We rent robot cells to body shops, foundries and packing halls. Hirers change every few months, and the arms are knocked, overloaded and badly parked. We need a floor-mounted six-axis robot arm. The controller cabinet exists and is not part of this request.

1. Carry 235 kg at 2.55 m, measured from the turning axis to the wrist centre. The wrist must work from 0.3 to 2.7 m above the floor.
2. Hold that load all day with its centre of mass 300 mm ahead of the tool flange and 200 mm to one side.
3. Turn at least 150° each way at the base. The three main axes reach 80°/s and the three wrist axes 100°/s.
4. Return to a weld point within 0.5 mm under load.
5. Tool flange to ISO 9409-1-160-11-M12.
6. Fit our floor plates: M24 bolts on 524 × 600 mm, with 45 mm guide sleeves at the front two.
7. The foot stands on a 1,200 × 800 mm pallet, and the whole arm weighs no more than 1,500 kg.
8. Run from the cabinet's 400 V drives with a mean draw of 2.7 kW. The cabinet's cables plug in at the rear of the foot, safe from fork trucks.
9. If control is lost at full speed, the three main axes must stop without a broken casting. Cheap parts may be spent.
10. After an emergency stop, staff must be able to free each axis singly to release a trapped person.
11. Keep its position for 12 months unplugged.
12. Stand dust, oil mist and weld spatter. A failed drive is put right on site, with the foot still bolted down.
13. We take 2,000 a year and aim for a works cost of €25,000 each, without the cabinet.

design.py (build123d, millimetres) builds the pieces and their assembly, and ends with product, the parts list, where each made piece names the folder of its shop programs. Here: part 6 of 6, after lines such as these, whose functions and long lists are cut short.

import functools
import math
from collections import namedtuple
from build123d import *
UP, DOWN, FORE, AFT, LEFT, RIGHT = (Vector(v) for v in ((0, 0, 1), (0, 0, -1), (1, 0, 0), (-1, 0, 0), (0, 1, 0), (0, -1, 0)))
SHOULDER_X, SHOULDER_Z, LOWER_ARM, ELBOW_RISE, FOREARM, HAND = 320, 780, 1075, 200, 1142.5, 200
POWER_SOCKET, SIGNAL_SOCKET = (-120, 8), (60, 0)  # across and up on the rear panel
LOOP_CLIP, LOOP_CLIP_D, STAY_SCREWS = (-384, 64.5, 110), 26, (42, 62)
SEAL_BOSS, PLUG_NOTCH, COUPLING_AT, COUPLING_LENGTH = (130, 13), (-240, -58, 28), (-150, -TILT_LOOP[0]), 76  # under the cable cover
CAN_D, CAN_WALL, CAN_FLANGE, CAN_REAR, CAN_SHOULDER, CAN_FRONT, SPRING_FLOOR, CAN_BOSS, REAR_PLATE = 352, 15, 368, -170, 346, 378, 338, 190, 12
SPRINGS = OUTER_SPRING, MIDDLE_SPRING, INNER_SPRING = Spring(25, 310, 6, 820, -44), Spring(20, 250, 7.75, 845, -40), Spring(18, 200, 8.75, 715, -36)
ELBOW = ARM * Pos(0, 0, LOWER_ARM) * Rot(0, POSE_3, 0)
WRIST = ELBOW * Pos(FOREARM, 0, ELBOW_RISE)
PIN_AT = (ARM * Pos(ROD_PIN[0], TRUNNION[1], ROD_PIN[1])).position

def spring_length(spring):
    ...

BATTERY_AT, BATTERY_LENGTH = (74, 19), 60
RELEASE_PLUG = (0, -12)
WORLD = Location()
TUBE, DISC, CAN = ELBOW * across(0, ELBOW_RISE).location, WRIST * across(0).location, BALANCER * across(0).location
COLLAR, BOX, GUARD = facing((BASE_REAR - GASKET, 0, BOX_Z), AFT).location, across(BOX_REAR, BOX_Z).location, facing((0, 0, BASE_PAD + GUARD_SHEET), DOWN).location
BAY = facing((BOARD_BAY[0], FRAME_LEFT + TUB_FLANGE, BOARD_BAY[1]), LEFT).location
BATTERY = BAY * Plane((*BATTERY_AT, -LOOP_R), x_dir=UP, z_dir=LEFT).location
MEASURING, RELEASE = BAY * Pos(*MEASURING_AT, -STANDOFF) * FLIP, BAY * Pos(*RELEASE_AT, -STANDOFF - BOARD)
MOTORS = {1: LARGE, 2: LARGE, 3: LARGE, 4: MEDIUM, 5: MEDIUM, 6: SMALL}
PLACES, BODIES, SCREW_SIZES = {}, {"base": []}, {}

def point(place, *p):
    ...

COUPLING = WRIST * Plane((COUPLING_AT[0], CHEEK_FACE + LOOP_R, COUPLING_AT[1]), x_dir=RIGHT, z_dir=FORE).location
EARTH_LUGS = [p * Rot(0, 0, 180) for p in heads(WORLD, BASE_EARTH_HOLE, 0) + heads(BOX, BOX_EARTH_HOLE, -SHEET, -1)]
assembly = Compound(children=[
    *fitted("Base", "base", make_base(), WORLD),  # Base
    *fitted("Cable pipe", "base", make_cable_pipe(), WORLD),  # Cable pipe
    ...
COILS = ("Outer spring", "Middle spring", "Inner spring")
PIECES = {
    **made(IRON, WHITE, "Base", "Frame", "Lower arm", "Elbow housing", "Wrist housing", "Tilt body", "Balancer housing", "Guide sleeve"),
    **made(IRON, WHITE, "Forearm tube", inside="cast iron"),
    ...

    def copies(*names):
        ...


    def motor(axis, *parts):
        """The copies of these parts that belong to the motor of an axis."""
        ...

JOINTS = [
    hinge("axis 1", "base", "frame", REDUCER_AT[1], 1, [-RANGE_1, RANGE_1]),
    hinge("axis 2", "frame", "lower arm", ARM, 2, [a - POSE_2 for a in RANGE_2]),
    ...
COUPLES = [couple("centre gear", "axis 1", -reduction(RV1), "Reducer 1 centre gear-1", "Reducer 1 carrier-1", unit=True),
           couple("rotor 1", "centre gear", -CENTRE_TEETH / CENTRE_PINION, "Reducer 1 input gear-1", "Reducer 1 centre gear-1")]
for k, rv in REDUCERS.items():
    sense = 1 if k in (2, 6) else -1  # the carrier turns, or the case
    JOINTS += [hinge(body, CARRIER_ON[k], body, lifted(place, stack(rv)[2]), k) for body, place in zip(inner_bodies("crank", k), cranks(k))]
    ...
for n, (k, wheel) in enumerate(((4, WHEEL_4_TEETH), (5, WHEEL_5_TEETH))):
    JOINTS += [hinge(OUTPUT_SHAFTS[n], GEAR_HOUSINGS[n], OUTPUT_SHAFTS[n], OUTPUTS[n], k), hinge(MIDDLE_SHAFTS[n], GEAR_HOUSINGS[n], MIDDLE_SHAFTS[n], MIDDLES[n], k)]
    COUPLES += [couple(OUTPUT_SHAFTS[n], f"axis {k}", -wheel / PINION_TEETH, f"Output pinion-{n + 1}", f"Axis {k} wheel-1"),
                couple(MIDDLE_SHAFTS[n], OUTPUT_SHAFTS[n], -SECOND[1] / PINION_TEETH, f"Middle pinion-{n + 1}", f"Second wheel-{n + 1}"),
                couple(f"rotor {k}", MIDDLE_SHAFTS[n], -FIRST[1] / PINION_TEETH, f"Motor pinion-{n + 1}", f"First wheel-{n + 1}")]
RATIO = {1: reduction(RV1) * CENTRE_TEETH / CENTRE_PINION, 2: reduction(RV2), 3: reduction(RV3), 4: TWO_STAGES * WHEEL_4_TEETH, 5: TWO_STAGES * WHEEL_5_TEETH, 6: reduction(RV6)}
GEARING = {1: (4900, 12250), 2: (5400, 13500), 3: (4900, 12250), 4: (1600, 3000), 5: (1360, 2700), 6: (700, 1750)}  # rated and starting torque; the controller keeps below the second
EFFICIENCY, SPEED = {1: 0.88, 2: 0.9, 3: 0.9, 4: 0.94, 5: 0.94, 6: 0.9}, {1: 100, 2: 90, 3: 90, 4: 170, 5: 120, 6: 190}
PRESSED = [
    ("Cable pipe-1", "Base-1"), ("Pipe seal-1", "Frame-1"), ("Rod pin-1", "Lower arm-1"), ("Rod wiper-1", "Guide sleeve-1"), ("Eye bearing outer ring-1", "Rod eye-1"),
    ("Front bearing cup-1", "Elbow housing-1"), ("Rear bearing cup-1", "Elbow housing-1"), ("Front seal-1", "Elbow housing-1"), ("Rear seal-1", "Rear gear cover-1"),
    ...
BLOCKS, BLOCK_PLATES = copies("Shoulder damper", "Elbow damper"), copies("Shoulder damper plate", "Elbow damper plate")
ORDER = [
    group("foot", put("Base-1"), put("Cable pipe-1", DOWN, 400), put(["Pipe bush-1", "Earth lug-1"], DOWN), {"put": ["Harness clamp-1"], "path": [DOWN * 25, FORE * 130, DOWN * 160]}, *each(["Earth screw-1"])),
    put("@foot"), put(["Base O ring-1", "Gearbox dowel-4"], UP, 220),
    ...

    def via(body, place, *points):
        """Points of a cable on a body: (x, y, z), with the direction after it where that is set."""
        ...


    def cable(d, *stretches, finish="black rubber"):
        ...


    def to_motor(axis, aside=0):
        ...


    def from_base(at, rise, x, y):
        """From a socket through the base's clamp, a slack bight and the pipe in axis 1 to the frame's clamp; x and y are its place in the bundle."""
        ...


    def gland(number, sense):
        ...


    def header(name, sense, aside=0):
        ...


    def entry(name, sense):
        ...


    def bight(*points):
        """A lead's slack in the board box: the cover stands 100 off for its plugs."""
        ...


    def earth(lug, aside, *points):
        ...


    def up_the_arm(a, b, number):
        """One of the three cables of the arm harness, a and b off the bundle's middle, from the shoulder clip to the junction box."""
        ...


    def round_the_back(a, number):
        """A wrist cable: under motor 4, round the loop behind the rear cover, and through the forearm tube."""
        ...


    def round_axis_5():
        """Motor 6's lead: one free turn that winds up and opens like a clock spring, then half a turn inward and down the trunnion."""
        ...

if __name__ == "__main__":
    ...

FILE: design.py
    # Supplies, all from the cabinet and fused there. Its two-channel stop circuit drops the lift line at once, and the drives' contactors when the brakes have closed:
    #   motor power: six inverters, 3 x 400 V and earth; power socket. For the second of a move a motor gives up to three times its rated power.
    #     axes 1 to 3: 1.5 N m/A, so 16 A rated and 50 A peak on 4 mm2, and 335 V of back-EMF at 3700 rpm
    #     axes 4 to 6: 1.15 N m/A, so 8.3 A rated and 26 A peak (axis 6: 5.6 and 17.4) on 1 mm2, and 350 V at 5000 rpm
    #   earth: 10 mm2 from the power socket to the base and to the connector box; each motor cable has an earth core
    #   lift line: 24 V, 5 A, switched by the stop circuit, lifts all brakes; power socket, then the brake release board, whose six lines go back to the socket's terminals and join the motor cables
    #   release: 24 V, 1 A a button, never switched, so that the buttons work after a stop; poles of its own in the power socket, where the arm's 24 V battery pack plugs in when the mains are off
    #   measuring: 24 V, 0.3 A and the serial link; signal socket. The 7.2 V battery keeps the turn counts only while that is off.
    # The harness of axis 1 is torsion cable for 360 degrees a metre either way; between its two clamps 170 degrees spread over 650 mm.
    # The lead of motor 6 is the same kind; from the coupling to the plug the 120 degrees of axis 5 spread over 790 mm.
    # Motors 1 and 2, their brakes and thermistors: a cable each from the power socket; their resolvers: a lead each from the measurement board.
    # Motors 3 to 6: two power cables and one resolver cable to the junction box, then one hybrid cable to each motor's plug.
    CABLES = [
        cable(24, from_base(POWER_SOCKET, -8, 6, -12), via("frame", WORLD, (42, 22, 500), (172, 56, 484), (238, -10, 460), (252, -78, 456), (258, -196, 440)), up_the_arm(-12.5, -3, 1)),
        cable(24, from_base(POWER_SOCKET, -34, 6, 12), via("frame", WORLD, (58, 56, 502), (184, 80, 446), (248, 0, 420), (272, -86, 428), (286, -174, 436)), up_the_arm(12.5, -3, 0)),
        cable(10, header("resolvers 3 to 6", 1), bight((26, -38, 66), (78, -44, 46), (86, 4, 38)), entry("resolvers 3 to 6", 1), via("frame", WORLD, (222, -10, 488), (228, -72, 470), (246, -200, 462)), up_the_arm(0, 14, 2)),
        cable(14, from_base(POWER_SOCKET, 29, -16, 7.5), via("frame", WORLD, (-66, 14, 490), (-182, 14, 538), (-238, 80, 547)), to_motor(1, -4)),
        cable(14, from_base(POWER_SOCKET, 12, -16, -7.5), via("frame", WORLD, (-12, 2, 530), (44, 70, 612), (100, 176, 716)), to_motor(2, 4)),
        cable(6, header("resolvers 1 and 2", 1, -5), bight((-62, -24, 56), (-26, -48, 54), (0, -16, 52)), entry("resolver 1", 1), via("frame", WORLD, (148, 56, 518), (80, 62, 524, AFT), (-60, 26, 520), (-168, 32, 546), (-236, 86, 559)), to_motor(1, 7)),
        cable(6, header("resolvers 1 and 2", 1, 5), bight((-36, -34, 58), (16, -44, 78), (22, 6, 52)), entry("resolver 2", 1), via("frame", WORLD, (168, 54, 524), (70, 76, 526, AFT), (38, 86, 562), (56, 90, 612), (110, 172, 708)), to_motor(2, -7)),
        cable(8, from_base(SIGNAL_SOCKET, 0, -9, 19.5), via("frame", WORLD, (14, 40, 494), (84, 48, 520, FORE), (142, 44, 508)), entry("link", -1), bight((-42, 46, 44), (-82, 46, 46), (-88, 0, 60)), header("link", -1)),
        cable(8, from_base(POWER_SOCKET, 41, -9, -19.5), via("frame", WORLD, (14, -6, 494), (84, 22, 522), (184, 36, 516)), entry("brakes", -1), bight((56, -2, 38), (76, 38, 44), (12, 48, 76)), via("frame", RELEASE, (*RELEASE_PLUG, -1, UP))),
        cable(3, via("frame", BATTERY, (-LOOP_CLIP_D / 2, 0, -22, AFT)), via("frame", BAY, (BATTERY_AT[0] - 20, 8, -42)), header("battery", -1)),
        earth(EARTH_LUGS[0], -12, via("base", WORLD, (-400, -100, 132), (-230, -48, 138, FORE))),
        earth(EARTH_LUGS[1], 12, via("base", BOX, (-124, 56, 62), (-150, 66, 36, DOWN), (-110, 70, 14, FORE))),
        cable(14, gland(3, 1), via("elbow", ELBOW, (190, 210, 84), (186, 262, 16)), to_motor(3)),
        cable(10, gland(4, 1), via("elbow", ELBOW, (112, 196, 104), (70, 220, 92), (32, 231, 132)), to_motor(4)),
        cable(10, round_the_back(-5.5, 6), via("forearm", WRIST, (-420, 10, -44), (-310, 30, -76), (-240, 70, -62), (-228, 106, -50), (-234, 128, -26)), to_motor(5)),
        cable(10, round_the_back(5.5, 5), via("forearm", WRIST, (-420, 22, -50), (-310, 48, -84), (-246, 98, -68)), via("forearm", COUPLING, (0, 0, -COUPLING_LENGTH / 2, UP))),
        cable(10, via("forearm", COUPLING, (0, 0, COUPLING_LENGTH / 2, UP)), round_axis_5(), to_motor(6)),
    ]

    def pose(seconds, *angles):
        return {"move": {f"axis {k}": a for k, a in enumerate(angles, 1)}, "seconds": seconds}

    product = {
        "name": "Six-axis industrial robot, 235 kg, 2.55 m",
        "yearly": 2000,
        "pieces": PIECES,
        "bodies": BODIES,
        "joins": [[a, b, "press"] for a, b in PRESSED] + [[c, "Brake release board-1", "solder"] for c in copies("Push button")]
                 + [[a, b, "glue"] for a, b in zip(BLOCKS, BLOCK_PLATES)] + [[c, "Connector box-1", "weld"] for c in copies("Box end")]
                 + [["Type plate-1", "Box end-2", "glue"], ["Circlip-1", "Forearm tube-1", "snap"], ["Eye circlip-1", "Rod eye-1", "snap"], ["Battery clip-1", "Battery-1", "clamp"], ["Coupling clip-1", "Coupling-1", "clamp"]],
        "joints": JOINTS,
        "loops": [{"between": ["rod", "lower arm"], "at": PIN_AT, "axis": LEFT}],
        "couples": COUPLES,
        "springs": [{"copy": c, "from": ["rod", point(CAN, 0, 0, SPRING_FLOOR - spring_length(s))], "to": ["balancer", point(CAN, 0, 0, SPRING_FLOOR)]} for c, s in zip(copies(*COILS), SPRINGS)],
        "drives": [{"joint": f"axis {k}", "by": motor(k, "stator", "rotor"), "rated": min(round(size.rated * RATIO[k] * EFFICIENCY[k]), GEARING[k][0]),
                    "peak": min(round(size.peak * RATIO[k] * EFFICIENCY[k]), GEARING[k][1]), "speed": SPEED[k], "brake": True} for k, size in MOTORS.items()],
        # The balancer pulls with 20 to 36 kN. With it axis 2 holds 4750 N m at most, and 5420 with the payload 300 ahead of the flange.
        "tools": [{"on": "Tool disc-1", "at": point(DISC, 0, 0, HAND), "payload_kg": 235}],
        "tolerances": {"together": [["Tilt body", "Axis 5 wheel"]]},
        "cables": CABLES,
        "order": ORDER,
        "show": [pose(1.3, -35, 62, 14, 0, 29, 0), pose(0.9, -35, 25, -8, 0, 88, 0), pose(1.6, 105, 25, -8, 0, 88, 180), pose(0.9, 105, 70, -5, 0, 40, 180),
                 pose(1.3, 50, 10, -40, 150, -60, 0), pose(1.1, 0, 0, 0, 0, 0, 0)],
        "carries": [{"on": ["Tool disc-1"], "newtons": 2305}],
        "stands": False,
        "mounted": ["Base-1"],
        "spec": {"grams": 1310000, "volts": 400, "watts": 2700, "mates": [["Tool disc-1", "PCD 160"]]},
    }
